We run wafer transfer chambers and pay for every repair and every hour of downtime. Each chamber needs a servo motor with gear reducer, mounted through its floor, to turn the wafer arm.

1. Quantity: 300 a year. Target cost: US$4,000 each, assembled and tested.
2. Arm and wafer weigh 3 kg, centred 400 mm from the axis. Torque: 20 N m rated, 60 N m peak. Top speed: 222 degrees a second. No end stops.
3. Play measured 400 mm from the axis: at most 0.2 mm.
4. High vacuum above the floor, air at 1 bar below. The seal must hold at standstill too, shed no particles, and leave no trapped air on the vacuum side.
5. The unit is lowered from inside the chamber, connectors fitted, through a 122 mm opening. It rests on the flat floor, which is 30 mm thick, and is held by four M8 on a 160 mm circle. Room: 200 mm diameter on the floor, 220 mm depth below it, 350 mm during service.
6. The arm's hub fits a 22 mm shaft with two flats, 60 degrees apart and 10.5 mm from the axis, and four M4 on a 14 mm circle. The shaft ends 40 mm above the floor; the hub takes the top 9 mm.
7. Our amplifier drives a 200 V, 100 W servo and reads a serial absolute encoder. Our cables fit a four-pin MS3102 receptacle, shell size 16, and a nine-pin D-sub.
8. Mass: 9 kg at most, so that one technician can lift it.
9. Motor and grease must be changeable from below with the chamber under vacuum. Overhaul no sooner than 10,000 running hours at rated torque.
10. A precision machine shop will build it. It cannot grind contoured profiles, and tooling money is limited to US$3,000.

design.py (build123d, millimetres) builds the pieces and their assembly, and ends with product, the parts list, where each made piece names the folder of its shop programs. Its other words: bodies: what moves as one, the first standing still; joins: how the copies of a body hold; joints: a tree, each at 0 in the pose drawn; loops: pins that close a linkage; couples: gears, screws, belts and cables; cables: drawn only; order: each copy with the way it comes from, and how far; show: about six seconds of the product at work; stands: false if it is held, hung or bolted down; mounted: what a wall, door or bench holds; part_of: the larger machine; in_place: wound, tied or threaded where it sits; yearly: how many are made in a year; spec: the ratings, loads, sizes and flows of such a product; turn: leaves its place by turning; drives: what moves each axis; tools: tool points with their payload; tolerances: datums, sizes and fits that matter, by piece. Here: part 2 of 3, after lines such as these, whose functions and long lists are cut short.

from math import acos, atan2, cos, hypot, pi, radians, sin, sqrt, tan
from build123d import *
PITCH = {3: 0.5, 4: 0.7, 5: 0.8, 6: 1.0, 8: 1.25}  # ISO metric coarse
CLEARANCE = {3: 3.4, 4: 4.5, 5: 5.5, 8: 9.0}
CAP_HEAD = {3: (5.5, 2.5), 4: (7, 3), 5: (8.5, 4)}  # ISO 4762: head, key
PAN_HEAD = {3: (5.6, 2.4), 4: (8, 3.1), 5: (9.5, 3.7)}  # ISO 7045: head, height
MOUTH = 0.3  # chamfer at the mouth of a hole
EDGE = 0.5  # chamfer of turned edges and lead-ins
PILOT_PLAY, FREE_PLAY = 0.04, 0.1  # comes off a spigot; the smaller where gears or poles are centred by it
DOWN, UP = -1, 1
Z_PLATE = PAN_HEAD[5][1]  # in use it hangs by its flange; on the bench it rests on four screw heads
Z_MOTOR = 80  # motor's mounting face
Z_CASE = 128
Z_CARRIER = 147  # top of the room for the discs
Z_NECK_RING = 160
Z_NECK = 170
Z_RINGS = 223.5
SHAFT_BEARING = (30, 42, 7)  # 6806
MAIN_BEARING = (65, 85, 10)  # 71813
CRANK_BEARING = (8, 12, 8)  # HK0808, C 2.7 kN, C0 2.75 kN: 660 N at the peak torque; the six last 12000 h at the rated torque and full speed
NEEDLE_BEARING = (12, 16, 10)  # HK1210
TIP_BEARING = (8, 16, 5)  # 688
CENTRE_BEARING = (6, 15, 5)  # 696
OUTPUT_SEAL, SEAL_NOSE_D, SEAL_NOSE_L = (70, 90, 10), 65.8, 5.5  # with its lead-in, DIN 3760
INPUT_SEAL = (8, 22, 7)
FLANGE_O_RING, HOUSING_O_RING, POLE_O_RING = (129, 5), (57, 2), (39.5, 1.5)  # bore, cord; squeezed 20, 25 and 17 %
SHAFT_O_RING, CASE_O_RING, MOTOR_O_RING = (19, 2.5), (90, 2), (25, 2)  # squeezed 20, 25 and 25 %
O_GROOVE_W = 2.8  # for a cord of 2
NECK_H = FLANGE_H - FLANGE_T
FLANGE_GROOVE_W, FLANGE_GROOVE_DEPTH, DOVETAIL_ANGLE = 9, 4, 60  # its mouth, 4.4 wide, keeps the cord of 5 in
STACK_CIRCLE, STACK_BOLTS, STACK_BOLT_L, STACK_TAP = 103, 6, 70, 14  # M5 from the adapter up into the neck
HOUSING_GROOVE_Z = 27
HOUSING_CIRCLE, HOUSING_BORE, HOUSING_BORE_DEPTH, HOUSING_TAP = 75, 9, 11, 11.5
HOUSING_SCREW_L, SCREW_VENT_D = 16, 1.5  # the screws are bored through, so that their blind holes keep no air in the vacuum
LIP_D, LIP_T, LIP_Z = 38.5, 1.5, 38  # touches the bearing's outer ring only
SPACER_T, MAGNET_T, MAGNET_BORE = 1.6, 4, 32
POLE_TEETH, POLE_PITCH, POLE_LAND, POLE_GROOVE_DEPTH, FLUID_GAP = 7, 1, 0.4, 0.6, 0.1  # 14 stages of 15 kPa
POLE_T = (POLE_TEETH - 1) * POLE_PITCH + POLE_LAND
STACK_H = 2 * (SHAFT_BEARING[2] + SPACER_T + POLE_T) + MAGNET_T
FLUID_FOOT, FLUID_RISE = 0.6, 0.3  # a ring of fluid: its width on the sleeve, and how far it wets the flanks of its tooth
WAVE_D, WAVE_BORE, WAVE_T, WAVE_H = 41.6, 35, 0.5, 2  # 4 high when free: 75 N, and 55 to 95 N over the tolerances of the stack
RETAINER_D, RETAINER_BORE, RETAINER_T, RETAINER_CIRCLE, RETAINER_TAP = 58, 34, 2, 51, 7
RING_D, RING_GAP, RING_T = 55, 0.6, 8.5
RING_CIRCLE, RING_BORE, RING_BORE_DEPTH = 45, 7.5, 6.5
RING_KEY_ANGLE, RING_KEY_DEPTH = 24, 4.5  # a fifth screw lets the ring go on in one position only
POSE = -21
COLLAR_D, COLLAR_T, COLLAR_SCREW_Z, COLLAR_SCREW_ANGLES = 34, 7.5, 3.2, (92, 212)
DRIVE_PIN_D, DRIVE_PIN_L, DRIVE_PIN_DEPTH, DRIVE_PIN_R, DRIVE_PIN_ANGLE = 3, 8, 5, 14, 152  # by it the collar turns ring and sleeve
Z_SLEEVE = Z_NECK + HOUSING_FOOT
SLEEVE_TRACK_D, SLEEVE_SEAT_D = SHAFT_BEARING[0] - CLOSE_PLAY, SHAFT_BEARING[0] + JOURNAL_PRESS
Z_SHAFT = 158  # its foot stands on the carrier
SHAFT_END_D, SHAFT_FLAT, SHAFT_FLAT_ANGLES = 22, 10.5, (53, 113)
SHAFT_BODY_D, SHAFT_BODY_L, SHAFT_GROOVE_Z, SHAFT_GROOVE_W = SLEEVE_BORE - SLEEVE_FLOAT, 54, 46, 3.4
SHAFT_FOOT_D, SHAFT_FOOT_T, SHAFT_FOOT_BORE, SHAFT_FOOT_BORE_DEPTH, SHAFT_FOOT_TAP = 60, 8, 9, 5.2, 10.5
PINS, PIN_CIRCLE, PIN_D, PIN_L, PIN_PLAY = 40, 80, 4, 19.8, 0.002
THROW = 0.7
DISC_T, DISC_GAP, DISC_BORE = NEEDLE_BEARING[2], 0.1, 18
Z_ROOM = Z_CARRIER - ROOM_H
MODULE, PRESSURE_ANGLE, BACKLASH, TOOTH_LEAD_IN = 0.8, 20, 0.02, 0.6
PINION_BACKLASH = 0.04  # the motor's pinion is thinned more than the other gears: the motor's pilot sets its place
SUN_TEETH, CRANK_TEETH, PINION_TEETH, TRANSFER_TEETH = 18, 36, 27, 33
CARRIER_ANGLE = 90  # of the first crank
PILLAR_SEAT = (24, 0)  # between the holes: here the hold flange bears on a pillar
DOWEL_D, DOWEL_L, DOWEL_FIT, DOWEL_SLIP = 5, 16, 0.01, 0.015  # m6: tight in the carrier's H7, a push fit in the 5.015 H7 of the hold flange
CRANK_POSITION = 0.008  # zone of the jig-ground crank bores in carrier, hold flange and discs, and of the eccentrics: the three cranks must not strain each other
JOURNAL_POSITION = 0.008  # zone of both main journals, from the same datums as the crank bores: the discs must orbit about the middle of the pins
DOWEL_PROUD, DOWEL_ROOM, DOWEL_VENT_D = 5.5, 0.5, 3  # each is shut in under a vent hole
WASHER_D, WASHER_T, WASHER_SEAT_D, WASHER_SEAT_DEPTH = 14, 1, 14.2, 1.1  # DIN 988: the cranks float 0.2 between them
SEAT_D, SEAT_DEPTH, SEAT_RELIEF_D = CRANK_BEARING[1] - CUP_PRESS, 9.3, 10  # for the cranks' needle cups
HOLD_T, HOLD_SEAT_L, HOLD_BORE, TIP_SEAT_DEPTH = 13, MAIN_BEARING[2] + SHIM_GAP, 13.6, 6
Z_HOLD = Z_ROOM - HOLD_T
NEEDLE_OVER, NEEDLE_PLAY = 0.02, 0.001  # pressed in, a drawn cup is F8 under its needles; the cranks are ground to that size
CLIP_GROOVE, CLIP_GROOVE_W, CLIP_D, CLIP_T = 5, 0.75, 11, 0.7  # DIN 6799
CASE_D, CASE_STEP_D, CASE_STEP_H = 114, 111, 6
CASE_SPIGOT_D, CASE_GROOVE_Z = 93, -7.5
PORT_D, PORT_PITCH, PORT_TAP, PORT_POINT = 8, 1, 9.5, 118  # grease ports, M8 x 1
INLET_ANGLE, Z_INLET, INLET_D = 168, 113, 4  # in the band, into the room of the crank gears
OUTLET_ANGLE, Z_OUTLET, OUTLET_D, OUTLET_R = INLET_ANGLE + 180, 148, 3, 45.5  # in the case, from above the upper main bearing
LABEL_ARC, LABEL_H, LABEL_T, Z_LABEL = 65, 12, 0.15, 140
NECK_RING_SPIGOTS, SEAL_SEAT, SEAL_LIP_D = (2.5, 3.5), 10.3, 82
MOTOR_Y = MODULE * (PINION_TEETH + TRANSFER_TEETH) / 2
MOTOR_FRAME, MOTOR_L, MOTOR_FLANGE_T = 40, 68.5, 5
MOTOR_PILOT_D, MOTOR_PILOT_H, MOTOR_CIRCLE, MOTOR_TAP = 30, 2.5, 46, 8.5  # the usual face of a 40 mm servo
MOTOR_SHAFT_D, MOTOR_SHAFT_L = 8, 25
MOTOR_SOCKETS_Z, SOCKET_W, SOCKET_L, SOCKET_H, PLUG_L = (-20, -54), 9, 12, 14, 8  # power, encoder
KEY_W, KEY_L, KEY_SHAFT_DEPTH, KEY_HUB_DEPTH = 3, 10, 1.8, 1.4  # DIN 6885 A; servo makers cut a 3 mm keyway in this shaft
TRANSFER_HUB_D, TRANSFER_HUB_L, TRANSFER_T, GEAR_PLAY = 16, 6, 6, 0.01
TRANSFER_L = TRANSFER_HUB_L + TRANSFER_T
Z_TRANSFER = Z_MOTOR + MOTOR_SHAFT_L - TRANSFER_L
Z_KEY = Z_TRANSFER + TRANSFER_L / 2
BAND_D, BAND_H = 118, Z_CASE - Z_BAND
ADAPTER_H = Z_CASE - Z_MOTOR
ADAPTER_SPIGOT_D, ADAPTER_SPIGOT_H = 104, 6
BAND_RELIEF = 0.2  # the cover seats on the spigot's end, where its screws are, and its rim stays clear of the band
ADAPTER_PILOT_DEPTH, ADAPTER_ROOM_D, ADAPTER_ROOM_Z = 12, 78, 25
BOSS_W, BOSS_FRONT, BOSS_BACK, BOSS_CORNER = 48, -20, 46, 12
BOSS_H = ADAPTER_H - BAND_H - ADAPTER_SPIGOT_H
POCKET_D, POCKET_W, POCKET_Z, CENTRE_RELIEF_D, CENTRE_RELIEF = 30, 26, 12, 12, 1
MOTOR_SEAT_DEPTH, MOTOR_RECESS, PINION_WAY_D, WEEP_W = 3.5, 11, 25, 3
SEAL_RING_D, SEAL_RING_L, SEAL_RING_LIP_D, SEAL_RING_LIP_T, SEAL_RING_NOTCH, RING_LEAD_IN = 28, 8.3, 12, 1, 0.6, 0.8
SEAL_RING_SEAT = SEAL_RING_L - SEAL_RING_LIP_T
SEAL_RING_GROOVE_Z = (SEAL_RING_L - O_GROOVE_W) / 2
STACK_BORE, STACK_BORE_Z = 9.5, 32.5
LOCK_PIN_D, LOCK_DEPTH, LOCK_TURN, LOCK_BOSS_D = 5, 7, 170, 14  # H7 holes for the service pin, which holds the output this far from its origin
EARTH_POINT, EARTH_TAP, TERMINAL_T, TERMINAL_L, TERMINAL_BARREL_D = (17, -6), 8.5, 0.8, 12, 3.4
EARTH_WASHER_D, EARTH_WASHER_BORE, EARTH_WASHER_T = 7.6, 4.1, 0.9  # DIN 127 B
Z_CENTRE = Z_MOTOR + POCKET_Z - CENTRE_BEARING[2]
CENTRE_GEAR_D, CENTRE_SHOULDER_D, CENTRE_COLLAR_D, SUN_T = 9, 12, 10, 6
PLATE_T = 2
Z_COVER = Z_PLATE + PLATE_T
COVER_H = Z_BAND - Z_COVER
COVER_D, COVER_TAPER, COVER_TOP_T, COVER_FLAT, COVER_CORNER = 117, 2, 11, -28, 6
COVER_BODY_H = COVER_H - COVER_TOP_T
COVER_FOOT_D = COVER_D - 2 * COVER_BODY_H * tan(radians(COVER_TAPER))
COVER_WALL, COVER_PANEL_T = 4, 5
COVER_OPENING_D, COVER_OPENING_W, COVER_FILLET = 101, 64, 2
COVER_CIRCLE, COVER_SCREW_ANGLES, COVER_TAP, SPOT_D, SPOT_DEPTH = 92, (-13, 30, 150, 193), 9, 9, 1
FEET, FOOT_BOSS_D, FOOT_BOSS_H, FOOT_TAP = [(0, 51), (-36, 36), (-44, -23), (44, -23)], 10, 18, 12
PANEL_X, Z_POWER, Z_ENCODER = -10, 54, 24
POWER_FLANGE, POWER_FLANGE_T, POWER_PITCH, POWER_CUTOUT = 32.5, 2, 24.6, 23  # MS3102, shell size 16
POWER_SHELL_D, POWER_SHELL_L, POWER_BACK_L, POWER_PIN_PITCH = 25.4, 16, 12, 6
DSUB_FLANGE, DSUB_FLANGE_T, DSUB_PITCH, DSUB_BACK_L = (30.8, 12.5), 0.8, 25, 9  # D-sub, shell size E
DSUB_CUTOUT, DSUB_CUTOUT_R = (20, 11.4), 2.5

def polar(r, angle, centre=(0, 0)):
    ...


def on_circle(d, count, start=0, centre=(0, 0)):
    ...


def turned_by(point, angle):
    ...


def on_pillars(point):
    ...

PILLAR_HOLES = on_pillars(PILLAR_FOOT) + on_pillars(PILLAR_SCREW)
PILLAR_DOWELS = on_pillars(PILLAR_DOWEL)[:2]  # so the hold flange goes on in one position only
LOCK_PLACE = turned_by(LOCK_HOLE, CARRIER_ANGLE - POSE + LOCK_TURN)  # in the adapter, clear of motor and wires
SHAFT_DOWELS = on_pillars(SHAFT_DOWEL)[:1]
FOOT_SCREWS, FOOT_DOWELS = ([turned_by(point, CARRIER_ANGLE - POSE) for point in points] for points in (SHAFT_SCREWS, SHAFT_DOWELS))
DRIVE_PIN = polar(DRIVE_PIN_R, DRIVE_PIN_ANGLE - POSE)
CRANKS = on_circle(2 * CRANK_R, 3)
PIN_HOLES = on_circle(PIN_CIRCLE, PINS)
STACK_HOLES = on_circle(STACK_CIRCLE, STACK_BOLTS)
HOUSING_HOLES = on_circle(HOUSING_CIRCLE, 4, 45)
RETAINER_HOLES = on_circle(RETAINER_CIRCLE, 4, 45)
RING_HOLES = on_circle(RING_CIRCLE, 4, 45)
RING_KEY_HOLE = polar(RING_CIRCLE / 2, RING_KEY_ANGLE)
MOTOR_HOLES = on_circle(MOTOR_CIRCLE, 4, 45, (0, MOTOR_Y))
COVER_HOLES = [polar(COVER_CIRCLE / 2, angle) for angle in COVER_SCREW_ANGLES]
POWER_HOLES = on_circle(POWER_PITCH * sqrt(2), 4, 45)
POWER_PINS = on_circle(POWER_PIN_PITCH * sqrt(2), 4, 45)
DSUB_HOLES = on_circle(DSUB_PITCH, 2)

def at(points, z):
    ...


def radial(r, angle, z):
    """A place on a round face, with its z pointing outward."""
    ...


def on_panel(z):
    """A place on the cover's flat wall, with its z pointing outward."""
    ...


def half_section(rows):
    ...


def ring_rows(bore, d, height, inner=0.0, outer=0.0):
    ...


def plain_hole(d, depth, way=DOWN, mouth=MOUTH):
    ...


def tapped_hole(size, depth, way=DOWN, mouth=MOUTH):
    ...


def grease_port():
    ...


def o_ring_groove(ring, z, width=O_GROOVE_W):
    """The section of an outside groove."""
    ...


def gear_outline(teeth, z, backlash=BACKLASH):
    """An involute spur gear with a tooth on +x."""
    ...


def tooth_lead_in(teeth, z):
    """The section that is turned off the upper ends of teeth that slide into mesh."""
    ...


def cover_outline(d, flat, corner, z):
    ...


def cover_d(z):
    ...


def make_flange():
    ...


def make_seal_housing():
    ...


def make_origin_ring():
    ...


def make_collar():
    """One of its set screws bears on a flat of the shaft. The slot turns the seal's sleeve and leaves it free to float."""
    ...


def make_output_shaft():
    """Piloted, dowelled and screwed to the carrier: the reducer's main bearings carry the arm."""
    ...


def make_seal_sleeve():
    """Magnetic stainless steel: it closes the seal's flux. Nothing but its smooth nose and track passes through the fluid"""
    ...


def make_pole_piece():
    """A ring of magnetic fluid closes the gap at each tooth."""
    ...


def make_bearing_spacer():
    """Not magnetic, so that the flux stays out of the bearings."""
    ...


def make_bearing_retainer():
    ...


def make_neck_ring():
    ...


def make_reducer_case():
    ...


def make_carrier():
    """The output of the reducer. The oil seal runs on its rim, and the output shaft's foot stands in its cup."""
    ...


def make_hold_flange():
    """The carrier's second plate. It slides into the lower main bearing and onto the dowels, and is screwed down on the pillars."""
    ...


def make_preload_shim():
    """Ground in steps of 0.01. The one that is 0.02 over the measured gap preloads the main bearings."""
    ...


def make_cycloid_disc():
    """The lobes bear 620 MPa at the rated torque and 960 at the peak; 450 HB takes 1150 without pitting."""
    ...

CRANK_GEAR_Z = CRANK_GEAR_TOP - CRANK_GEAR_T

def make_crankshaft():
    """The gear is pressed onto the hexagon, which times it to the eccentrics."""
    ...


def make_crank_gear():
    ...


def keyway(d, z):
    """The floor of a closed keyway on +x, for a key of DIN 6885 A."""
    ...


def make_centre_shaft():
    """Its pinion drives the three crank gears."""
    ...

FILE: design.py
def keyed_gear(teeth, bore, backlash=BACKLASH):
    with BuildPart() as gear:
        revolve(half_section([(0, 0), (TRANSFER_HUB_D, 0, MOUTH), (TRANSFER_HUB_D, TRANSFER_HUB_L), (0, TRANSFER_HUB_L)]), Axis.Z)
        extrude(gear_outline(teeth, TRANSFER_HUB_L, backlash), TRANSFER_T)
        revolve(tooth_lead_in(teeth, TRANSFER_L), Axis.Z, mode=Mode.SUBTRACT)
        for z, way in ((TRANSFER_L, DOWN), (0, UP)):
            with Locations((0, 0, z)):
                plain_hole(bore, TRANSFER_L / 2, way)
        with BuildSketch():
            Rectangle(bore / 2 + KEY_HUB_DEPTH, KEY_W, align=(Align.MIN, Align.CENTER))
        extrude(amount=TRANSFER_L, mode=Mode.SUBTRACT)
        with Locations(radial(TRANSFER_HUB_D / 2, 180, TRANSFER_HUB_L / 2)):
            plain_hole(4, TRANSFER_HUB_D / 2, mouth=0)
    return gear.part


def make_transfer_gear():
    """On the centre shaft."""
    return keyed_gear(TRANSFER_TEETH, CENTRE_GEAR_D)


def make_motor_pinion():
    """The motor stands off the axis, clear of the connectors' backs."""
    return keyed_gear(PINION_TEETH, MOTOR_SHAFT_D, PINION_BACKLASH)


# ---------------------------------------------------------------- made pieces: adapter and cover
ADAPTER_SECTION = [
    (0, ADAPTER_ROOM_Z), (ADAPTER_ROOM_D, ADAPTER_ROOM_Z), (ADAPTER_ROOM_D, ADAPTER_H - ADAPTER_PILOT_DEPTH), (CASE_SPIGOT_D, ADAPTER_H - ADAPTER_PILOT_DEPTH),
    (CASE_SPIGOT_D, ADAPTER_H, 1), (BAND_D, ADAPTER_H, EDGE), (BAND_D, ADAPTER_H - BAND_H + BAND_RELIEF, EDGE - BAND_RELIEF),
    (ADAPTER_SPIGOT_D - FREE_PLAY, ADAPTER_H - BAND_H + BAND_RELIEF), (ADAPTER_SPIGOT_D - FREE_PLAY, BOSS_H, EDGE), (0, BOSS_H)]


def make_motor_adapter():
    with BuildPart() as adapter:
        revolve(half_section(ADAPTER_SECTION), Axis.Z)
        with BuildSketch():  # the box of the transfer gears, which carries the motor
            with Locations((0, (BOSS_FRONT + BOSS_BACK) / 2)):
                RectangleRounded(BOSS_W, BOSS_BACK - BOSS_FRONT, BOSS_CORNER)
            with Locations(LOCK_PLACE):
                Circle(LOCK_BOSS_D / 2)
        extrude(amount=BOSS_H)
        with BuildSketch(Plane.XY.offset(POCKET_Z)):
            Circle(POCKET_D / 2)
            SlotCenterPoint((0, MOTOR_Y / 2), (0, MOTOR_Y), POCKET_W)
        extrude(amount=ADAPTER_ROOM_Z - POCKET_Z, mode=Mode.SUBTRACT)
        with Locations((0, 0, POCKET_Z)):
            plain_hole(CENTRE_BEARING[1], CENTRE_BEARING[2])
            plain_hole(CENTRE_RELIEF_D, CENTRE_BEARING[2] + CENTRE_RELIEF, mouth=0)
        with Locations((0, MOTOR_Y, 0)):
            plain_hole(MOTOR_PILOT_D, MOTOR_SEAT_DEPTH, UP, mouth=EDGE)
            plain_hole(PINION_WAY_D, POCKET_Z, UP, mouth=0)
        with Locations((0, MOTOR_Y, MOTOR_SEAT_DEPTH)):
            plain_hole(SEAL_RING_D, MOTOR_RECESS - MOTOR_SEAT_DEPTH, UP, mouth=RING_LEAD_IN)
        with Locations((0, MOTOR_Y, 0)):  # what weeps past the input seal runs out here, behind the motor
            Box(WEEP_W, BOSS_BACK, MOTOR_SEAT_DEPTH, align=(Align.CENTER, Align.MIN, Align.MIN), mode=Mode.SUBTRACT)
        with at(MOTOR_HOLES, 0):
            tapped_hole(4, MOTOR_TAP, UP)
        with at([EARTH_POINT], 0):
            tapped_hole(4, EARTH_TAP, UP)
        with at(COVER_HOLES, BOSS_H):
            tapped_hole(4, COVER_TAP, UP)
        with at(STACK_HOLES, BOSS_H):
            plain_hole(STACK_BORE, STACK_BORE_Z - BOSS_H, UP, mouth=0)
            plain_hole(CLEARANCE[5], ADAPTER_H - BOSS_H, UP, mouth=0)
        with Locations(radial(BAND_D / 2, INLET_ANGLE, Z_INLET - Z_MOTOR)):
            grease_port()
            plain_hole(INLET_D, (BAND_D - ADAPTER_ROOM_D) / 2 + 1, mouth=0)
        with Locations(*heads_down([LOCK_PLACE], 0)):  # the service pin's guide, closed by a grease plug
            grease_port()
            plain_hole(LOCK_PIN_D, ADAPTER_ROOM_Z, mouth=0)
    return adapter.part


SEAL_RING_SECTION = [(INPUT_SEAL[1], 0, EDGE), (SEAL_RING_D - PILOT_PLAY, 0, MOUTH), (SEAL_RING_D - PILOT_PLAY, SEAL_RING_L, MOUTH),
                     (SEAL_RING_LIP_D, SEAL_RING_L), (SEAL_RING_LIP_D, SEAL_RING_SEAT), (INPUT_SEAL[1], SEAL_RING_SEAT)]


def make_seal_ring():
    """It carries the input seal. When the motor is drawn, the pinion's hub takes the ring out by its metal lip."""
    with BuildPart() as ring:
        revolve(half_section(SEAL_RING_SECTION), Axis.Z)
        revolve(o_ring_groove(MOTOR_O_RING, SEAL_RING_GROOVE_Z), Axis.Z, mode=Mode.SUBTRACT)
        Box(WEEP_W, 2 * SEAL_RING_D, 2 * SEAL_RING_NOTCH, mode=Mode.SUBTRACT)
    return ring.part


def cover_room():
    """The inside of the cover as it is cast, with the bosses for the bottom plate and the opening for the motor."""
    ceiling, inner_flat = COVER_BODY_H - SPOT_DEPTH, COVER_FLAT + COVER_PANEL_T
    with BuildPart() as room:
        loft([cover_outline(cover_d(z) - 2 * COVER_WALL, inner_flat, 3, z) for z in (0, ceiling)], ruled=True)
        fillet(room.faces().sort_by(Axis.Z)[-1].edges(), COVER_FILLET)
        with at(FEET, 0):
            plain_hole(FOOT_BOSS_D, FOOT_BOSS_H, UP, mouth=0)
        with BuildSketch(Plane.XY.offset(ceiling - COVER_FILLET)) as opening:
            Circle(COVER_OPENING_D / 2)
            with Locations((0, inner_flat)):
                Rectangle(COVER_OPENING_W, COVER_OPENING_D, align=(Align.CENTER, Align.MIN), mode=Mode.INTERSECT)
            fillet(opening.vertices(), COVER_CORNER)
        extrude(amount=COVER_H - ceiling + COVER_FILLET)
    return room.part


COVER_TOP_SECTION = [(0, COVER_BODY_H), (COVER_D, COVER_BODY_H), (COVER_D, COVER_H, 1), (0, COVER_H)]


def cover_blend():
    """The fillet where the flat wall meets the overhanging top"""
    with BuildPart() as blend:
        with BuildSketch(Plane.YZ):
            with Locations((COVER_FLAT, COVER_BODY_H)):
                Rectangle(2 * COVER_FILLET, 2 * COVER_FILLET)
            with Locations((COVER_FLAT - COVER_FILLET, COVER_BODY_H - COVER_FILLET)):
                Circle(COVER_FILLET, mode=Mode.SUBTRACT)
        extrude(amount=sqrt((COVER_D / 2 - COVER_CORNER) ** 2 - (COVER_FLAT + COVER_CORNER) ** 2) - 0.5, both=True)
    return blend.part


def make_cover():
    with BuildPart() as cover:
        loft([cover_outline(cover_d(z), COVER_FLAT, COVER_CORNER, z) for z in (0, COVER_BODY_H)], ruled=True)
        revolve(half_section(COVER_TOP_SECTION), Axis.Z)
        add(cover_blend())
        add(cover_room(), mode=Mode.SUBTRACT)
        with Locations((0, 0, COVER_H)):
            plain_hole(ADAPTER_SPIGOT_D, ADAPTER_SPIGOT_H, mouth=EDGE)
        with at(COVER_HOLES, COVER_BODY_H - SPOT_DEPTH):
            plain_hole(SPOT_D, SPOT_DEPTH, UP, mouth=0)
            plain_hole(CLEARANCE[4], COVER_TOP_T, UP, mouth=0)
        with at(FEET, 0):
            tapped_hole(5, FOOT_TAP, UP)
        with Locations(on_panel(Z_POWER - Z_COVER)):
            plain_hole(POWER_CUTOUT, COVER_PANEL_T, mouth=0)
            with Locations(*POWER_HOLES):
                plain_hole(3, COVER_PANEL_T, mouth=0)
        with Locations(on_panel(Z_ENCODER - Z_COVER)):
            with Locations(*DSUB_HOLES):
                plain_hole(3, COVER_PANEL_T, mouth=0)
        with BuildSketch(Plane(on_panel(Z_ENCODER - Z_COVER))):
            RectangleRounded(*DSUB_CUTOUT, DSUB_CUTOUT_R)
        extrude(amount=-COVER_PANEL_T, mode=Mode.SUBTRACT)
    return cover.part


def make_bottom_plate():
    with BuildPart() as plate:
        extrude(cover_outline(COVER_FOOT_D, COVER_FLAT, COVER_CORNER, 0), PLATE_T)
        with at(FEET, PLATE_T):
            plain_hole(CLEARANCE[5], PLATE_T, mouth=0)
    return plate.part


# ---------------------------------------------------------------- bought pieces
def shank_rows(size, length):
    return [(size, 0), (size, -length, 0.12 * size), (0, -length)]


def hex_socket(key, z):
    with BuildSketch(Plane.XY.offset(z)) as sketch:
        RegularPolygon(key / 2, 6, major_radius=False)
    return sketch.sketch


def make_cap_screw(size, length):
    head, key = CAP_HEAD[size]
    with BuildPart() as screw:
        revolve(half_section([(0, size), (head, size, size / 10), (head, 0), *shank_rows(size, length)]), Axis.Z)
        extrude(hex_socket(key, size), -0.55 * size, mode=Mode.SUBTRACT)
    return screw.part


def make_vented_screw(size, length):
    with BuildPart() as screw:
        add(make_cap_screw(size, length))
        Hole(SCREW_VENT_D / 2)
    return screw.part


def make_pan_screw(size, length):
    head, height = PAN_HEAD[size]
    with BuildPart() as screw:
        revolve(half_section([(0, height), (head, height), (head, 0), *shank_rows(size, length)]), Axis.Z)
        fillet(screw.edges().group_by(Axis.Z)[-1], 0.55 * height)
        with BuildSketch(Plane.XY.offset(height)):
            Rectangle(0.9 * size, 0.2 * size)
            Rectangle(0.2 * size, 0.9 * size)
        extrude(amount=-0.6 * height, mode=Mode.SUBTRACT)
    return screw.part


def make_grease_plug():
    """DIN 906 M8 x 1."""
    with BuildPart() as plug:
        revolve(half_section([(0, 0), (PORT_D, 0, 0.6), (PORT_D, -PORT_D, 0.6), (0, -PORT_D)]), Axis.Z)
        extrude(hex_socket(4, 0), -4, mode=Mode.SUBTRACT)
    return plug.part


def make_earth_washer():
    """Pressed flat."""
    with BuildPart() as washer:
        revolve(half_section(ring_rows(EARTH_WASHER_BORE, EARTH_WASHER_D, EARTH_WASHER_T)), Axis.Z, 355)
    return washer.part


SET_SCREW_L = 4


def make_set_screw():
    """ISO 4026 M4 x 4"""
    with BuildPart() as screw:
        revolve(half_section([(0, 0), *shank_rows(4, SET_SCREW_L)]), Axis.Z)
        extrude(hex_socket(2, 0), -1.5, mode=Mode.SUBTRACT)
    return screw.part


def make_pin(d, length):
    with BuildPart() as pin:
        revolve(half_section(ring_rows(0, d, length, outer=d / 10)), Axis.Z)
    return pin.part


def make_inner_ring(bearing):
    bore, d, width = bearing
    pitch, ball = (bore + d) / 2, 0.28 * (d - bore)
    with BuildPart() as ring:
        revolve(half_section(ring_rows(bore, pitch - 0.6 * ball, width, inner=0.3)), Axis.Z)
        with Locations((0, 0, width / 2)):
            Torus(pitch / 2, ball / 2 + 0.01, mode=Mode.SUBTRACT)
    return ring.part


def make_outer_ring(bearing):
    """With its balls."""
    bore, d, width = bearing
    pitch, ball = (bore + d) / 2, 0.28 * (d - bore)
    with BuildPart() as ring:
        revolve(half_section(ring_rows(pitch + 0.6 * ball, d, width, outer=0.3)), Axis.Z)
        with Locations((0, 0, width / 2)):
            with PolarLocations(pitch / 2, round(1.8 * pitch / ball), 5):
                Sphere(ball / 2, rotation=(0, 90, 0))
    return ring.part


def make_small_inner_ring(bearing):
    bore, d, width = bearing
    with BuildPart() as ring:
        revolve(half_section(ring_rows(bore, bore + 0.32 * (d - bore), width)), Axis.Z)
    return ring.part


def make_small_outer_ring(bearing):
    """With its shields."""
    bore, d, width = bearing
    with BuildPart() as ring:
        revolve(half_section(ring_rows(bore + 0.37 * (d - bore), d, width, outer=0.3)), Axis.Z)
    return ring.part


NEEDLE_D, NEEDLES, CUP_WALL = 1.5, {CRANK_BEARING: 15, NEEDLE_BEARING: 22}, 0.5


def make_needle_cup(bearing):
    bore, d, width = bearing
    with BuildPart() as cup:
        Cylinder(d / 2, width)
        fillet(cup.edges().filter_by(GeomType.CIRCLE), 0.8 * CUP_WALL)
        Cylinder(d / 2 - CUP_WALL, width - 2 * CUP_WALL, mode=Mode.SUBTRACT)
        Cylinder(bore / 2 + 0.2 * NEEDLE_D, width, mode=Mode.SUBTRACT)  # the lips keep the cage in
    return Pos(0, 0, width / 2) * cup.part


def make_needles(bearing):
    bore, _, width = bearing
    needle_d = NEEDLE_D - NEEDLE_OVER / 2
    middle, room = (bore + NEEDLE_OVER + needle_d) / 2, width - 2 * CUP_WALL
    with BuildPart() as needles:
        Cylinder(middle + 0.25 * NEEDLE_D, room - 0.2)  # the cage
        Cylinder(middle - 0.2 * NEEDLE_D, room, mode=Mode.SUBTRACT)
        with PolarLocations(middle, NEEDLES[bearing]):
            Cylinder(needle_d / 2, room - 0.4 * NEEDLE_D - 0.6)
    return Pos(0, 0, width / 2) * needles.part


def make_crank_washer():
    with BuildPart() as washer:
        revolve(half_section(ring_rows(CRANK_BEARING[0] + FREE_PLAY, WASHER_D, WASHER_T)), Axis.Z)
    return washer.part


def make_oil_seal(seal):
    """The air side lies on z = 0."""
    bore, d, width = seal
    case = [(0.93, 0), (1, 0.1), (1, 0.9), (0.93, 1), (0.76, 1), (0.72, 0.95), (0.72, 0.28)]
    lip = [(0.3, 0.28), (0.25, 0.42), (0.3, 0.56), (0.3, 0.76), (0.36, 0.8), (0.36, 0.88), (0.3, 0.95), (0.23, 0.95), (0, 0.72), (0.205, 0.28), (0.22, 0)]
    with BuildPart() as ring:
        revolve(half_section([(bore + a * (d - bore), b * width) for a, b in case] + [(bore + 2 * a * width, b * width) for a, b in lip]), Axis.Z)
        with Locations((0, 0, 0.66 * width)):
            Torus(bore / 2 + 0.34 * width, 0.07 * width)
    return ring.part


def make_o_ring(size):
    with BuildPart() as ring:
        Torus(sum(size) / 2, size[1] / 2)
    return ring.part


def make_seal_magnet():
    with BuildPart() as magnet:
        revolve(half_section(ring_rows(MAGNET_BORE, SHAFT_BEARING[1] - 0.2, MAGNET_T, 0.2, 0.2)), Axis.Z)
    return magnet.part


def make_magnetic_fluid():
    """The ring that the field holds between one tooth and the sleeve."""
    tooth_d = SHAFT_BEARING[0] + 2 * FLUID_GAP
    half = [(SLEEVE_TRACK_D, FLUID_FOOT / 2), (tooth_d + 2 * FLUID_RISE, (FLUID_FOOT + POLE_LAND) / 4), (tooth_d + 2 * FLUID_RISE, POLE_LAND / 2), (tooth_d, POLE_LAND / 2)]
    with BuildPart() as fluid:
        revolve(half_section([*half, *[(d, -z) for d, z in reversed(half)]]), Axis.Z)
    return fluid.part


def make_wave_washer():
    wave = (WAVE_H - WAVE_T) / 2
    rims = [Edge.make_spline([(*polar(d / 2, a), wave + wave * cos(radians(3 * a))) for a in range(0, 360, 10)], periodic=True) for d in (WAVE_BORE, WAVE_D)]
    with BuildPart() as washer:
        extrude(Face.make_surface_from_curves(*rims), amount=WAVE_T, dir=(0, 0, 1))
    return washer.part


def make_e_clip():
    with BuildPart() as clip:
        with BuildSketch():
            Circle(CLIP_D / 2)
            Circle(CLIP_GROOVE / 2, mode=Mode.SUBTRACT)
            Polygon((0, -2.05), (2.5, -2.05), (6, -3.5), (6, 3.5), (2.5, 2.05), (0, 2.05), align=None, mode=Mode.SUBTRACT)
            with Locations(polar(2.7, 120), polar(2.7, 240)):
                Circle(1.3, mode=Mode.SUBTRACT)
        extrude(amount=CLIP_T)
    return clip.part


def make_key():
    with BuildPart() as key:
        with BuildSketch():
            SlotOverall(KEY_L, KEY_W)
        extrude(amount=KEY_W)
    return key.part


ROTOR_ROWS = [(MOTOR_SHAFT_D, -12), (20, -12), (20, -44), (MOTOR_SHAFT_D, -44), (MOTOR_SHAFT_D, -60), (0, -60)]
SOCKET_X = (MOTOR_FRAME + SOCKET_W) / 2
PLUG_NOSE, PLUG_GRIP = (SOCKET_W - 3, SOCKET_H - 3, 6), 0.04


def plug_nose(plane, grip=0.0):
    """One corner is cut off: the plug goes in one way only."""
    with BuildSketch(plane) as sketch:
        Rectangle(PLUG_NOSE[0] + grip, PLUG_NOSE[1] + grip)
        chamfer(sketch.vertices().group_by(Axis.X)[-1].sort_by(Axis.Y)[-1], 2)
    return sketch.sketch


def socket_mouth(z):
    return Plane((SOCKET_X, -SOCKET_L / 2, z), x_dir=(1, 0, 0), z_dir=(0, -1, 0))


def make_motor_case():
    """The mounting face lies on z = 0; the encoder is in the last 20 mm."""
    holes = on_circle(MOTOR_CIRCLE, 4, 45)
    with BuildPart() as motor:
        with BuildSketch():
            RectangleRounded(MOTOR_FRAME, MOTOR_FRAME, 3)
        extrude(amount=-MOTOR_L)
        with BuildSketch(Plane.XY.offset(-MOTOR_FLANGE_T)):  # room for the screws and their key
            with Locations(*on_circle(MOTOR_CIRCLE + 6, 4, 45)):
                RectangleRounded(12.5, 12.5, 4)
        extrude(amount=-MOTOR_L, mode=Mode.SUBTRACT)
        with at(holes, 0):
            plain_hole(CLEARANCE[4], MOTOR_FLANGE_T, mouth=0)
        revolve(half_section([(0, 0), (MOTOR_PILOT_D - 0.02, 0), (MOTOR_PILOT_D - 0.02, MOTOR_PILOT_H, MOUTH), (0, MOTOR_PILOT_H)]), Axis.Z)
        revolve(half_section([(0, MOTOR_PILOT_H), (MOTOR_SHAFT_D + 0.06, MOTOR_PILOT_H), (MOTOR_SHAFT_D + 0.06, -11.9), (21, -11.9), (21, -44.1),
                              (MOTOR_SHAFT_D + 0.06, -44.1), (MOTOR_SHAFT_D + 0.06, -61), (0, -61)]), Axis.Z, mode=Mode.SUBTRACT)
        for z in MOTOR_SOCKETS_Z:
            with Locations((SOCKET_X, 0, z)):
                Box(SOCKET_W, SOCKET_L, SOCKET_H)
            extrude(plug_nose(socket_mouth(z)), -PLUG_NOSE[2], mode=Mode.SUBTRACT)
    return motor.part


def make_motor_rotor():
    with BuildPart() as rotor:
        revolve(half_section([(0, MOTOR_SHAFT_L), (MOTOR_SHAFT_D, MOTOR_SHAFT_L, EDGE), *ROTOR_ROWS]), Axis.Z)
        extrude(keyway(MOTOR_SHAFT_D, Z_KEY - Z_MOTOR), KEY_W, mode=Mode.SUBTRACT)
    return rotor.part


def make_motor_plug():
    with BuildPart() as plug:
        with BuildSketch():
            RectangleRounded(SOCKET_W - 1, SOCKET_H, 1.5)
        extrude(amount=PLUG_L)
        extrude(plug_nose(Plane.XY, PLUG_GRIP), -PLUG_NOSE[2])
    return plug.part


def make_power_receptacle():
    """The panel's face lies on z = 0. The shell's thread is 1-20 UNEF."""
    front, floor = POWER_FLANGE_T + POWER_SHELL_L, POWER_FLANGE_T + 3
    with BuildPart() as receptacle:
        with BuildSketch():
            RectangleRounded(POWER_FLANGE, POWER_FLANGE, 4)
            with Locations(*POWER_HOLES):
                Circle(1.6, mode=Mode.SUBTRACT)
        extrude(amount=POWER_FLANGE_T)
        revolve(half_section([(0, floor), (21, floor), (21, front, 0.3), (23.5, front), (23.5, front - 1.5), (POWER_SHELL_D, front - 2.5), (POWER_SHELL_D, floor), (23.5, floor),
                              (23.5, 0), (POWER_CUTOUT - 1, 0), (POWER_CUTOUT - 1, 4 - POWER_BACK_L, EDGE), (0, 4 - POWER_BACK_L)]), Axis.Z)
        with Locations((0, 10.3, floor)):  # polarising key
            Box(2, 2, POWER_SHELL_L - 5, align=(Align.CENTER, Align.CENTER, Align.MIN))
        with at(POWER_PINS, floor):
            Cylinder(1, 9, align=(Align.CENTER, Align.CENTER, Align.MIN))
        with at(POWER_PINS, -POWER_BACK_L):  # solder cups
            Cylinder(1.4, 5, align=(Align.CENTER, Align.CENTER, Align.MIN))
    return receptacle.part


def make_encoder_connector():
    """The panel's face lies on z = 0."""
    with BuildPart() as connector:
        with BuildSketch():
            RectangleRounded(*DSUB_FLANGE, 1)
            with Locations(*DSUB_HOLES):
                Circle(1.55, mode=Mode.SUBTRACT)
        extrude(amount=DSUB_FLANGE_T)
        for (width, height, corner), mode in (((18.6, 9.1, 2.6), Mode.ADD), ((17.7, 8.3, 2.2), Mode.SUBTRACT)):
            with BuildSketch(Plane.XY.offset(DSUB_FLANGE_T)) as shell:
                Trapezoid(width, height, 80, rotation=180)
                fillet(shell.vertices(), corner)
            extrude(amount=6, mode=mode)
        with BuildSketch():
            RectangleRounded(DSUB_CUTOUT[0] - 0.7, DSUB_CUTOUT[1] - 0.7, DSUB_CUTOUT_R)
        extrude(amount=3 - DSUB_BACK_L)
        with at([(2.77 * k / 2, 1.42 if k % 2 == 0 else -1.42) for k in range(-4, 5)], -DSUB_BACK_L):  # nine pins
            Cylinder(0.5, DSUB_BACK_L + 6, align=(Align.CENTER, Align.CENTER, Align.MIN))
    return connector.part


JACK_POST_L = 5


def make_jack_post():
    with BuildPart() as post:
        extrude(hex_socket(4.75, 0), 5)
        revolve(half_section([(0, 0), *shank_rows(3, JACK_POST_L)]), Axis.Z)
        with Locations((0, 0, 5)):
            plain_hole(2.85, 4)
    return post.part


def make_earth_terminal():
    with BuildPart() as terminal:
        with BuildSketch():
            Circle(4)
            Rectangle(TERMINAL_L - 4, TERMINAL_BARREL_D - 0.4, align=(Align.MIN, Align.CENTER))
            Circle(2.15, mode=Mode.SUBTRACT)
        extrude(amount=TERMINAL_T)
        with BuildSketch(Plane.YZ.offset(TERMINAL_L)):
            with Locations((0, TERMINAL_BARREL_D / 2 + 0.1)):
                Circle(TERMINAL_BARREL_D / 2)
                Circle(0.9, mode=Mode.SUBTRACT)
        extrude(amount=-5)
    return terminal.part


def make_label():
    with BuildPart() as label:
        revolve(half_section(ring_rows(CASE_D, CASE_D + 2 * LABEL_T, LABEL_H)), Axis.Z, LABEL_ARC)
    return label.part


# ---------------------------------------------------------------- places
def level(z, angle=0):
    return Location((0, 0, z), angle)


def heads_up(points, z, angle=0):
    return [Rot(0, 0, angle) * Pos(x, y, z) for x, y in points]


def heads_down(points, z, angle=0):
    return [place * Rot(180, 0, 0) for place in heads_up(points, z, angle)]


CRANK_AXES = [turned_by(point, CARRIER_ANGLE) for point in CRANKS]
Z_STACK = Z_NECK + LIP_Z - STACK_H
Z_LOWER_POLE = Z_STACK + SHAFT_BEARING[2] + SPACER_T
Z_POLES = (Z_LOWER_POLE, Z_LOWER_POLE + POLE_T + MAGNET_T)
Z_SPACERS = (Z_LOWER_POLE - SPACER_T, Z_POLES[1] + POLE_T)
Z_SHAFT_BEARINGS = (Z_STACK, Z_SPACERS[1] + SPACER_T)
Z_TEETH = [z + POLE_LAND / 2 + k * POLE_PITCH for z in Z_POLES for k in range(POLE_TEETH)]
Z_MAIN_BEARINGS = (Z_CARRIER, Z_ROOM - MAIN_BEARING[2])
Z_DISCS = (Z_CARRIER - DISC_GAP - DISC_T, Z_ROOM + DISC_GAP)
Z_COVER_SCREWS = Z_COVER + COVER_BODY_H
UPPER_DISC = Pos(THROW, 0, Z_DISCS[0]) * Rot(0, 0, CARRIER_ANGLE)
LOWER_DISC = Pos(-THROW, 0, Z_DISCS[1] + DISC_T) * Rot(0, 0, CARRIER_ANGLE) * Rot(180, 0, 0)
NEEDLE_PLACES = [Pos(x + throw, y, z) for throw, z in zip((THROW, -THROW), Z_DISCS) for x, y in CRANK_AXES]
CRANK_CUP_PLACES = [*heads_up(CRANK_AXES, Z_CARRIER + SEAT_DEPTH - CRANK_BEARING[2]), *heads_up(CRANK_AXES, Z_ROOM - SEAT_DEPTH)]
WASHER_PLACES = [*heads_up(CRANK_AXES, Z_CARRIER + WASHER_SEAT_DEPTH - WASHER_T), *heads_up(CRANK_AXES, Z_ROOM - WASHER_SEAT_DEPTH)]
DOWEL_PLACES = [*heads_up(PILLAR_DOWELS, Z_ROOM - DOWEL_PROUD, CARRIER_ANGLE), *heads_up(SHAFT_DOWELS, Z_SHAFT + DOWEL_PROUD - DOWEL_L, CARRIER_ANGLE)]
TIP_BEARING_PLACE = level(Z_HOLD + TIP_SEAT_DEPTH - TIP_BEARING[2])
MOTOR = Pos(0, MOTOR_Y, Z_MOTOR)
KEYED_SEATS = [(level(Z_TRANSFER), CENTRE_GEAR_D), (Pos(0, MOTOR_Y, Z_TRANSFER), MOTOR_SHAFT_D)]  # with both keys on +x the gears are in mesh
PORT_PLACES = [radial(BAND_D / 2, INLET_ANGLE, Z_INLET), radial(CASE_D / 2, OUTLET_ANGLE, Z_OUTLET), *heads_down([LOCK_PLACE], Z_MOTOR)]
SET_SCREW_PLACES = [
    *[radial(r + SET_SCREW_L, angle, Z_RINGS + COLLAR_SCREW_Z) for r, angle in zip((SHAFT_FLAT, (SHAFT_END_D - PILOT_PLAY) / 2), COLLAR_SCREW_ANGLES)],
    *[place * radial(d / 2 + SET_SCREW_L, 180, TRANSFER_HUB_L / 2) for place, d in KEYED_SEATS]]

if __name__ == "__main__":
    pole, spacer, disc, crank, crank_gear = make_pole_piece(), make_bearing_spacer(), make_cycloid_disc(), make_crankshaft(), make_crank_gear()
    shaft_inner, main_inner = make_inner_ring(SHAFT_BEARING), make_inner_ring(MAIN_BEARING)
    shaft_outer, main_outer = make_outer_ring(SHAFT_BEARING), make_outer_ring(MAIN_BEARING)
    cup, needles, crank_cup, crank_needles = (make(bearing) for bearing in (NEEDLE_BEARING, CRANK_BEARING) for make in (make_needle_cup, make_needles))
    ring_pin, dowel, washer, fluid, plug = make_pin(PIN_D, PIN_L), make_pin(DOWEL_D + DOWEL_FIT, DOWEL_L), make_crank_washer(), make_magnetic_fluid(), make_grease_plug()
    pole_o_ring, clip, key, set_screw, label = make_o_ring(POLE_O_RING), make_e_clip(), make_key(), make_set_screw(), make_label()
    m3x8, m4x6, m4x12 = make_cap_screw(3, 8), make_cap_screw(4, 6), make_cap_screw(4, 12)
    m5x12, m5x20, m5x70 = (make_cap_screw(5, length) for length in (12, 20, STACK_BOLT_L))
    vented_m5 = make_vented_screw(5, HOUSING_SCREW_L)
    pan_m3, pan_m5, jack_post = make_pan_screw(3, 6), make_pan_screw(5, 12), make_jack_post()
    assembly = Compound(children=[
        level(Z_NECK) * make_flange(),  # Flange-1
        level(Z_NECK + NECK_H + FLANGE_GROOVE_DEPTH - FLANGE_O_RING[1] / 2) * make_o_ring(FLANGE_O_RING),  # Flange O-ring-1
        level(Z_NECK) * make_seal_housing(),  # Seal housing-1
        level(Z_NECK + HOUSING_GROOVE_Z + O_GROOVE_W / 2) * make_o_ring(HOUSING_O_RING),  # Housing O-ring-1
        *[place * vented_m5 for place in heads_up(HOUSING_HOLES, Z_RINGS - HOUSING_BORE_DEPTH)],  # Housing screw
        *[level(z) * shaft_outer for z in Z_SHAFT_BEARINGS],  # Shaft bearing outer

        *[level(z) * shaft_inner for z in Z_SHAFT_BEARINGS],  # Shaft bearing inner
        *[level(z) * spacer for z in Z_SPACERS],  # Bearing spacer
        *[level(z) * pole for z in Z_POLES],  # Pole piece
        *[level(z + POLE_T / 2) * pole_o_ring for z in Z_POLES],  # Pole O-ring
        level(Z_LOWER_POLE + POLE_T) * make_seal_magnet(),  # Seal magnet-1
        *[level(z) * fluid for z in Z_TEETH],  # Magnetic fluid
        level(Z_STACK - WAVE_H) * make_wave_washer(),  # Wave washer-1
        level(Z_SLEEVE - RETAINER_T) * make_bearing_retainer(),  # Bearing retainer-1
        *[place * m3x8 for place in heads_down(RETAINER_HOLES, Z_SLEEVE - RETAINER_T)],  # Retainer screw
        level(Z_SLEEVE, POSE) * make_seal_sleeve(),  # Seal sleeve-1
        level(Z_SHAFT, POSE) * make_output_shaft(),  # Output shaft-1
        level(Z_SHAFT + SHAFT_GROOVE_Z + SHAFT_GROOVE_W / 2) * make_o_ring(SHAFT_O_RING),  # Shaft O-ring-1
        *[place * m5x12 for place in heads_up(FOOT_SCREWS, Z_SHAFT + SHAFT_FOOT_T - SHAFT_FOOT_BORE_DEPTH, POSE)],  # Shaft screw
        level(Z_RINGS - RING_T, POSE) * make_origin_ring(),  # Origin ring-1
        *[place * m4x6 for place in heads_up(RING_HOLES, Z_RINGS - RING_BORE_DEPTH, POSE)],  # Ring screw
        level(Z_RINGS - RING_KEY_DEPTH, POSE) * Pos(*RING_KEY_HOLE) * make_cap_screw(4, 8),  # Ring key screw-1
        level(Z_RINGS) * make_collar(),  # Collar-1
        level(Z_RINGS - DRIVE_PIN_DEPTH, POSE) * Pos(*DRIVE_PIN) * make_pin(DRIVE_PIN_D + DOWEL_FIT, DRIVE_PIN_L),  # Drive pin-1
        *[place * set_screw for place in SET_SCREW_PLACES],  # Set screw
        level(Z_NECK_RING) * make_neck_ring(),  # Neck ring-1
        level(Z_NECK_RING + SEAL_SEAT) * Rot(180, 0, 0) * make_oil_seal(OUTPUT_SEAL),  # Output oil seal-1
        level(Z_CASE) * make_reducer_case(),  # Reducer case-1
        level(Z_CASE + CASE_GROOVE_Z + O_GROOVE_W / 2) * make_o_ring(CASE_O_RING),  # Case O-ring-1
        *[level(Z_LABEL, angle - LABEL_ARC / 2) * label for angle in (-90, 90)],  # Label
        *[place * ring_pin for place in heads_up(PIN_HOLES, Z_ROOM)],  # Ring pin
        *[level(z) * main_outer for z in Z_MAIN_BEARINGS],  # Main bearing outer
        *[level(z) * main_inner for z in Z_MAIN_BEARINGS],  # Main bearing inner
        level(Z_CARRIER, CARRIER_ANGLE) * make_carrier(),  # Carrier-1
        level(Z_ROOM, CARRIER_ANGLE) * make_hold_flange(),  # Hold flange-1
        level(Z_ROOM - HOLD_SEAT_L) * make_preload_shim(),  # Preload shim-1
        *[place * dowel for place in DOWEL_PLACES],  # Carrier dowel
        *[place * m5x20 for place in heads_down(PILLAR_HOLES, Z_HOLD, CARRIER_ANGLE)],  # Carrier screw
        *[place * disc for place in (UPPER_DISC, LOWER_DISC)],  # Cycloid disc
        *[place * cup for place in NEEDLE_PLACES],  # Needle cup
        *[place * needles for place in NEEDLE_PLACES],  # Needles
        *[place * crank for place in heads_up(CRANK_AXES, Z_ROOM)],  # Crankshaft
        *[place * crank_cup for place in CRANK_CUP_PLACES],  # Crank cup
        *[place * crank_needles for place in CRANK_CUP_PLACES],  # Crank needles
        *[place * washer for place in WASHER_PLACES],  # Crank washer
        *[place * crank_gear for place in heads_up(CRANK_AXES, Z_ROOM + CRANK_GEAR_Z)],  # Crank gear
        *[Pos(x, y, Z_ROOM + CRANK_GEAR_Z - CLIP_T) * Rot(0, 0, CARRIER_ANGLE + 180 + 120 * k) * clip for k, (x, y) in enumerate(CRANK_AXES)],  # Gear clip
        level(Z_CENTRE) * make_centre_shaft(),  # Centre shaft-1
        level(Z_CENTRE) * make_small_outer_ring(CENTRE_BEARING),  # Bearing 696 outer-1
        level(Z_CENTRE) * make_small_inner_ring(CENTRE_BEARING),  # Bearing 696 inner-1
        TIP_BEARING_PLACE * make_small_outer_ring(TIP_BEARING),  # Bearing 688 outer-1
        TIP_BEARING_PLACE * make_small_inner_ring(TIP_BEARING),  # Bearing 688 inner-1
        KEYED_SEATS[0][0] * make_transfer_gear(),  # Transfer gear-1
        KEYED_SEATS[1][0] * make_motor_pinion(),  # Motor pinion-1
        *[place * radial(d / 2 - KEY_SHAFT_DEPTH, 0, TRANSFER_L / 2) * key for place, d in KEYED_SEATS],  # Key
        level(Z_MOTOR) * make_motor_adapter(),  # Motor adapter-1
        *[place * m5x70 for place in heads_down(STACK_HOLES, Z_MOTOR + STACK_BORE_Z)],  # Stack bolt
        MOTOR * level(MOTOR_PILOT_H) * make_seal_ring(),  # Seal ring-1
        MOTOR * level(MOTOR_PILOT_H + SEAL_RING_L / 2) * make_o_ring(MOTOR_O_RING),  # Motor O-ring-1
        MOTOR * level(MOTOR_PILOT_H + SEAL_RING_SEAT - INPUT_SEAL[2]) * make_oil_seal(INPUT_SEAL),  # Input oil seal-1
        *[place * plug for place in PORT_PLACES],  # Grease plug
        MOTOR * make_motor_case(),  # Servo motor-1
        MOTOR * make_motor_rotor(),  # Servo rotor-1
        *[place * m4x12 for place in heads_down(MOTOR_HOLES, Z_MOTOR - MOTOR_FLANGE_T)],  # Motor screw
        MOTOR * socket_mouth(MOTOR_SOCKETS_Z[0]).location * make_motor_plug(),  # Power plug-1
        MOTOR * socket_mouth(MOTOR_SOCKETS_Z[1]).location * make_motor_plug(),  # Encoder plug-1
        Pos(*EARTH_POINT, Z_MOTOR) * Rot(0, 180, 0) * make_earth_terminal(),  # Earth terminal-1
        Pos(*EARTH_POINT, Z_MOTOR - TERMINAL_T - EARTH_WASHER_T) * make_earth_washer(),  # Earth washer-1
        Pos(*EARTH_POINT, Z_MOTOR - TERMINAL_T - EARTH_WASHER_T) * Rot(180, 0, 0) * make_pan_screw(4, 8),  # Earth screw-1
        level(Z_COVER) * make_cover(),  # Cover-1
        *[place * m4x12 for place in heads_down(COVER_HOLES, Z_COVER_SCREWS)],  # Cover screw
        on_panel(Z_POWER) * make_power_receptacle(),  # Power receptacle-1
        *[on_panel(Z_POWER) * place * pan_m3 for place in heads_up(POWER_HOLES, POWER_FLANGE_T)],  # Receptacle screw
        on_panel(Z_ENCODER) * make_encoder_connector(),  # Encoder connector-1
        *[on_panel(Z_ENCODER) * place * jack_post for place in heads_up(DSUB_HOLES, DSUB_FLANGE_T)],  # Jack post
        level(Z_PLATE) * make_bottom_plate(),  # Bottom plate-1
        *[place * pan_m5 for place in heads_down(FEET, Z_PLATE)],  # Plate screw
    ])


# ---------------------------------------------------------------- the product
def copies(name, *numbers):
    return [f"{name}-{n}" for n in numbers]


def every(name, count):
    return copies(name, *range(1, count + 1))


def rings(name, *numbers):
    return copies(f"{name} outer", *numbers) + copies(f"{name} inner", *numbers)


def needle_bearing(number):
    return [f"Crank cup-{number}", f"Crank needles-{number}"]


def put(names, way, travel):
    return {"put": [names] if isinstance(names, str) else names, "from": way, "travel": travel}


def outward(angle):
    return [*polar(1, angle), 0]


def made(folder, material, finish):
    return {"folder": folder, "material": material, "finish": finish}


def bought(name, material, finish, grams, **more):
    return {"bought": name, "material": material, "finish": finish, "grams": grams, **more}


def hinge(name, on, moves, point):
    return {"name": name, "type": "hinge", "on": on, "moves": moves, "at": list(point), "axis": [0, 0, 1]}


def crank_bores(z):
    return [{"at": [x, y, z], "size": "H6", "position": CRANK_POSITION} for x, y in CRANKS]


def dowel_pair(seat, way, position, journal_d):
    """The face that seats and its two dowel holes are the datums of the jig-ground crank seats and of the main journal."""
    holes = [[x, y, seat + way * DOWEL_PROUD / 2] for x, y in PILLAR_DOWELS]
    return {"general": "ISO 2768-mK", "datums": [[*on_pillars(PILLAR_SEAT)[0], seat], *holes],
            "features": [*[{"at": point, "size": "H7", "position": position} for point in holes], *crank_bores(way * SEAT_DEPTH / 2),
                         {"at": [0, journal_d / 2, way * MAIN_BEARING[2] / 2], "position": JOURNAL_POSITION}]}


def lead(d, finish, *points):
    return {"d": d, "finish": finish, "through": [["frame", list(point), list(way)] for point, way in points]}


ABOVE, BELOW, FRONT = [0, 0, 1], [0, 0, -1], [0, -1, 0]
ALUMINIUM, GEAR_STEEL, ALLOY_STEEL = "aluminium 6061-T6", "case-hardening steel 16MnCr5", "alloy steel 42CrMo4"
MATT = "grey anodised aluminium"
SERVO = "AC servo motor 100 W 200 V, 40 mm frame, 0.32 N m, 3000 rpm rated and 5000 at most, with 17-bit absolute encoder"
HK1210 = "drawn cup needle bearing HK1210, 12 x 16 x 10"
HK0808 = "drawn cup needle bearing HK0808, 8 x 12 x 8"
B6806 = "ball bearing 6806, 30 x 42 x 7, stainless, vacuum grease"
B71813 = "angular contact ball bearing 71813, 65 x 85 x 10"
Y_CUPS, Y_DSUB, Y_PLUGS = COVER_FLAT + POWER_BACK_L, COVER_FLAT + DSUB_BACK_L, MOTOR_Y - SOCKET_L / 2 - PLUG_L

product = {
    "name": "Vacuum rotary servo drive with cycloidal reducer",
    "yearly": 300,
    "part_of": "wafer transfer chamber",
    "stands": False,
    "mounted": ["Flange-1"],
    "pieces": {
        "Flange": made("flange", ALUMINIUM, MATT),
        "Seal housing": made("seal_housing", ALUMINIUM, MATT),
        "Origin ring": made("origin_ring", ALUMINIUM, MATT),
        "Collar": made("collar", ALUMINIUM, MATT),
        "Output shaft": made("output_shaft", "stainless steel 420", "stainless steel"),
        "Seal sleeve": made("seal_sleeve", "stainless steel 420", "stainless steel"),
        "Pole piece": made("pole_piece", "stainless steel 430", "stainless steel"),
        "Bearing spacer": made("bearing_spacer", "stainless steel 304", "stainless steel"),
        "Bearing retainer": made("bearing_retainer", "aluminium 5052-H32", "aluminium"),
        "Neck ring": made("neck_ring", ALUMINIUM, MATT),
        "Reducer case": made("reducer_case", ALLOY_STEEL, "blackened steel"),
        "Carrier": made("carrier", ALLOY_STEEL, "steel"),
        "Hold flange": made("hold_flange", ALLOY_STEEL, "steel"),
        "Preload shim": made("preload_shim", "spring steel", "ground steel"),
        "Cycloid disc": made("cycloid_disc", "wear steel 450 HB", "steel"),
        "Crankshaft": made("crankshaft", GEAR_STEEL, "ground steel"),
        "Crank gear": made("crank_gear", GEAR_STEEL, "steel"),
        "Centre shaft": made("centre_shaft", GEAR_STEEL, "ground steel"),
        "Transfer gear": made("transfer_gear", GEAR_STEEL, "steel"),
        "Motor pinion": made("motor_pinion", GEAR_STEEL, "steel"),
        "Motor adapter": made("motor_adapter", ALUMINIUM, "aluminium"),
        "Seal ring": made("seal_ring", ALUMINIUM, "aluminium"),
        "Cover": made("cover", "aluminium A356", "black paint"),
        "Bottom plate": made("bottom_plate", "aluminium 5052-H32", "black paint"),
        "Servo motor": bought(SERVO, "aluminium, steel and copper", "black paint", 330),
        "Servo rotor": bought(SERVO, "steel and neodymium", "steel", 90),
        "Shaft bearing outer": bought(B6806, "stainless bearing steel", "ground steel", 15),
        "Shaft bearing inner": bought(B6806, "stainless bearing steel", "ground steel", 10),
        "Main bearing outer": bought(B71813, "bearing steel", "ground steel", 76),
        "Main bearing inner": bought(B71813, "bearing steel", "ground steel", 50),
        "Bearing 688 outer": {"bought": "BEARING 688"},
        "Bearing 688 inner": {"bought": "BEARING 688"},
        "Bearing 696 outer": {"bought": "BEARING 696"},
        "Bearing 696 inner": {"bought": "BEARING 696"},
        "Needle cup": bought(HK1210, "case-hardened sheet steel", "bright steel", 2.53),
        "Needles": bought(HK1210, "bearing steel 100Cr6 needles in a steel cage", "bright steel", 2.07),
        "Crank cup": bought(HK0808, "case-hardened sheet steel", "bright steel", 1.49),
        "Crank needles": bought(HK0808, "bearing steel 100Cr6 needles in a steel cage", "bright steel", 1.22),
        "Crank washer": bought("shim ring 8 x 14 x 1, steel, DIN 988", "steel strip, cold rolled", "steel", 0.81),
        "Drive pin": bought("hardened dowel pin 3 m6 x 8, stainless, ISO 8734", "hardened stainless steel", "ground steel", 0.44),
        "Ring pin": bought("needle roller 4 x 19.8, form of DIN 5402, hardened and ground, graded from 3.97 to 4.00 in steps of 0.002", "bearing steel", "ground steel", 1.95),
        "Carrier dowel": bought("hardened dowel pin 5 m6 x 16, steel, ISO 8734", "hardened steel, 60 HRC", "ground steel", 2.47),
        "Output oil seal": bought("rotary shaft seal 70 x 90 x 10, type A, FKM", "rubber FKM", "brown rubber", 55),
        "Input oil seal": bought("rotary shaft seal 8 x 22 x 7, type A, FKM", "rubber FKM", "brown rubber", 5),
        "Flange O-ring": {"bought": "ORING 129x5", "material": "rubber FKM"},
        "Housing O-ring": {"bought": "ORING 57x2", "material": "rubber FKM"},
        "Pole O-ring": {"bought": "ORING 39.5x1.5", "material": "rubber FKM"},
        "Shaft O-ring": {"bought": "ORING 19x2.5", "material": "rubber FKM"},
        "Case O-ring": {"bought": "ORING 90x2", "material": "rubber FKM"},
        "Motor O-ring": {"bought": "ORING 25x2", "material": "rubber FKM"},
        "Seal magnet": bought("ring magnet 41.8 x 32 x 4, magnetised along, neodymium", "neodymium", "nickel", 17),
        "Magnetic fluid": bought("magnetic fluid for vacuum seals, perfluoropolyether, 30 kA/m, 0.01 ml a tooth", "liquid: perfluoropolyether oil with magnetite", "black", 0.02),
        "Wave washer": bought("wave spring washer for bearing 6004, 41.6 x 35 x 0.5, 75 N", "spring steel", "bright steel", 1.56, flexible=True),
        "Key": bought("parallel key DIN6885 A 3 x 3 x 10, steel C45", "steel C45", "bright steel", 0.66),
        "Gear clip": {"bought": "DIN6799 5"},
        "Housing screw": bought(f"vented socket cap screw for vacuum, M5 x {HOUSING_SCREW_L}, form of ISO 4762, stainless A2", "stainless steel 304", "dark stainless steel", 4.1,
                                threads=[{"male": True, "d": 5, "pitch": PITCH[5], "from": [0, 0, 0], "to": [0, 0, -HOUSING_SCREW_L]}]),
        "Ring screw": {"bought": "ISO4762 M4x6", "finish": "dark stainless steel"},
        "Ring key screw": {"bought": "ISO4762 M4x8", "finish": "dark stainless steel"},
        "Retainer screw": {"bought": "ISO4762 M3x8"},
        "Set screw": {"bought": "ISO4026 M4x4", "finish": "stainless steel"},
        "Shaft screw": {"bought": "ISO4762 M5x12", "material": "alloy steel, class 12.9", "finish": "blackened steel"},
        "Carrier screw": {"bought": "ISO4762 M5x20"},
        "Stack bolt": {"bought": f"ISO4762 M5x{STACK_BOLT_L}"},
        "Motor screw": {"bought": "ISO4762 M4x12"},
        "Cover screw": {"bought": "ISO4762 M4x12"},
        "Grease plug": bought("taper screw plug DIN906 M8x1, steel, hexagon socket 4", "mild steel S235", "blackened steel", 2.5,
                              threads=[{"male": True, "d": PORT_D, "pitch": PORT_PITCH, "taper": "1:16", "from": [0, 0, 0], "to": [0, 0, -PORT_D]}]),
        "Earth washer": bought("spring lock washer M4, DIN 127 B, 4.1 x 7.6 x 0.9", "zinc steel", "zinc steel", 0.19),
        "Earth screw": {"bought": "ISO7045 M4x8"},
        "Receptacle screw": {"bought": "ISO7045 M3x6", "finish": "stainless steel"},
        "Plate screw": {"bought": "ISO7045 M5x12", "finish": "stainless steel"},
        "Power receptacle": bought("box receptacle MS3102A16-9P, 4 pins, 500 V 13 A", "aluminium shell, brass pins", "#35352f paint", 22),
        "Encoder connector": bought("D-sub connector DE-9, 9 pins, solder cups, 3 A", "steel shell, brass pins", "nickel", 6),
        "Jack post": bought("D-sub jack post, 4-40 inside, M3 x 5 stud", "brass", "nickel", 0.8,
                            threads=[{"male": True, "d": 3, "pitch": PITCH[3], "from": [0, 0, 0], "to": [0, 0, -JACK_POST_L]}]),
        "Power plug": bought("keyed servo power plug, 4 poles, 250 V 3 A", "PBT", "black plastic", 3),
        "Encoder plug": bought("keyed servo encoder plug, 7 poles, shielded", "PBT", "black plastic", 3),
        "Earth terminal": bought("crimp ring terminal M4, 0.5-1.5 mm2", "copper, tinned", "tin", 0.6),
        "Label": bought("self-adhesive polyester label 65 x 12, blank", "polyester film", "#c4cdd0 plastic", 0.2),
    },
    # Balls, needles and ring pins roll; each is listed with the body that carries it
    "bodies": {
        "frame": ["Flange-1"],
        "output": ["Output shaft-1", *every("Shaft screw", 6), "Shaft O-ring-1", "Seal sleeve-1", *every("Shaft bearing inner", 2),
                   "Origin ring-1", "Ring key screw-1", *every("Ring screw", 4), "Drive pin-1", "Collar-1", *every("Set screw", 2),
                   "Carrier-1", "Hold flange-1", "Preload shim-1", *every("Carrier dowel", 3), *every("Carrier screw", 6), *every("Main bearing inner", 2),
                   *every("Crank cup", 6), *every("Crank needles", 6), *every("Crank washer", 6), "Bearing 688 outer-1"],
        **{f"crank {n}": [f"Crankshaft-{n}", f"Crank gear-{n}", f"Gear clip-{n}"] for n in (1, 2, 3)},
        "upper disc": ["Cycloid disc-1", *copies("Needle cup", 1, 2, 3), *copies("Needles", 1, 2, 3)],
        "lower disc": ["Cycloid disc-2", *copies("Needle cup", 4, 5, 6), *copies("Needles", 4, 5, 6)],
        "centre shaft": ["Centre shaft-1", "Transfer gear-1", "Key-1", "Set screw-3", "Bearing 688 inner-1", "Bearing 696 inner-1"],
        "rotor": ["Servo rotor-1", "Motor pinion-1", "Key-2", "Set screw-4"],
    },
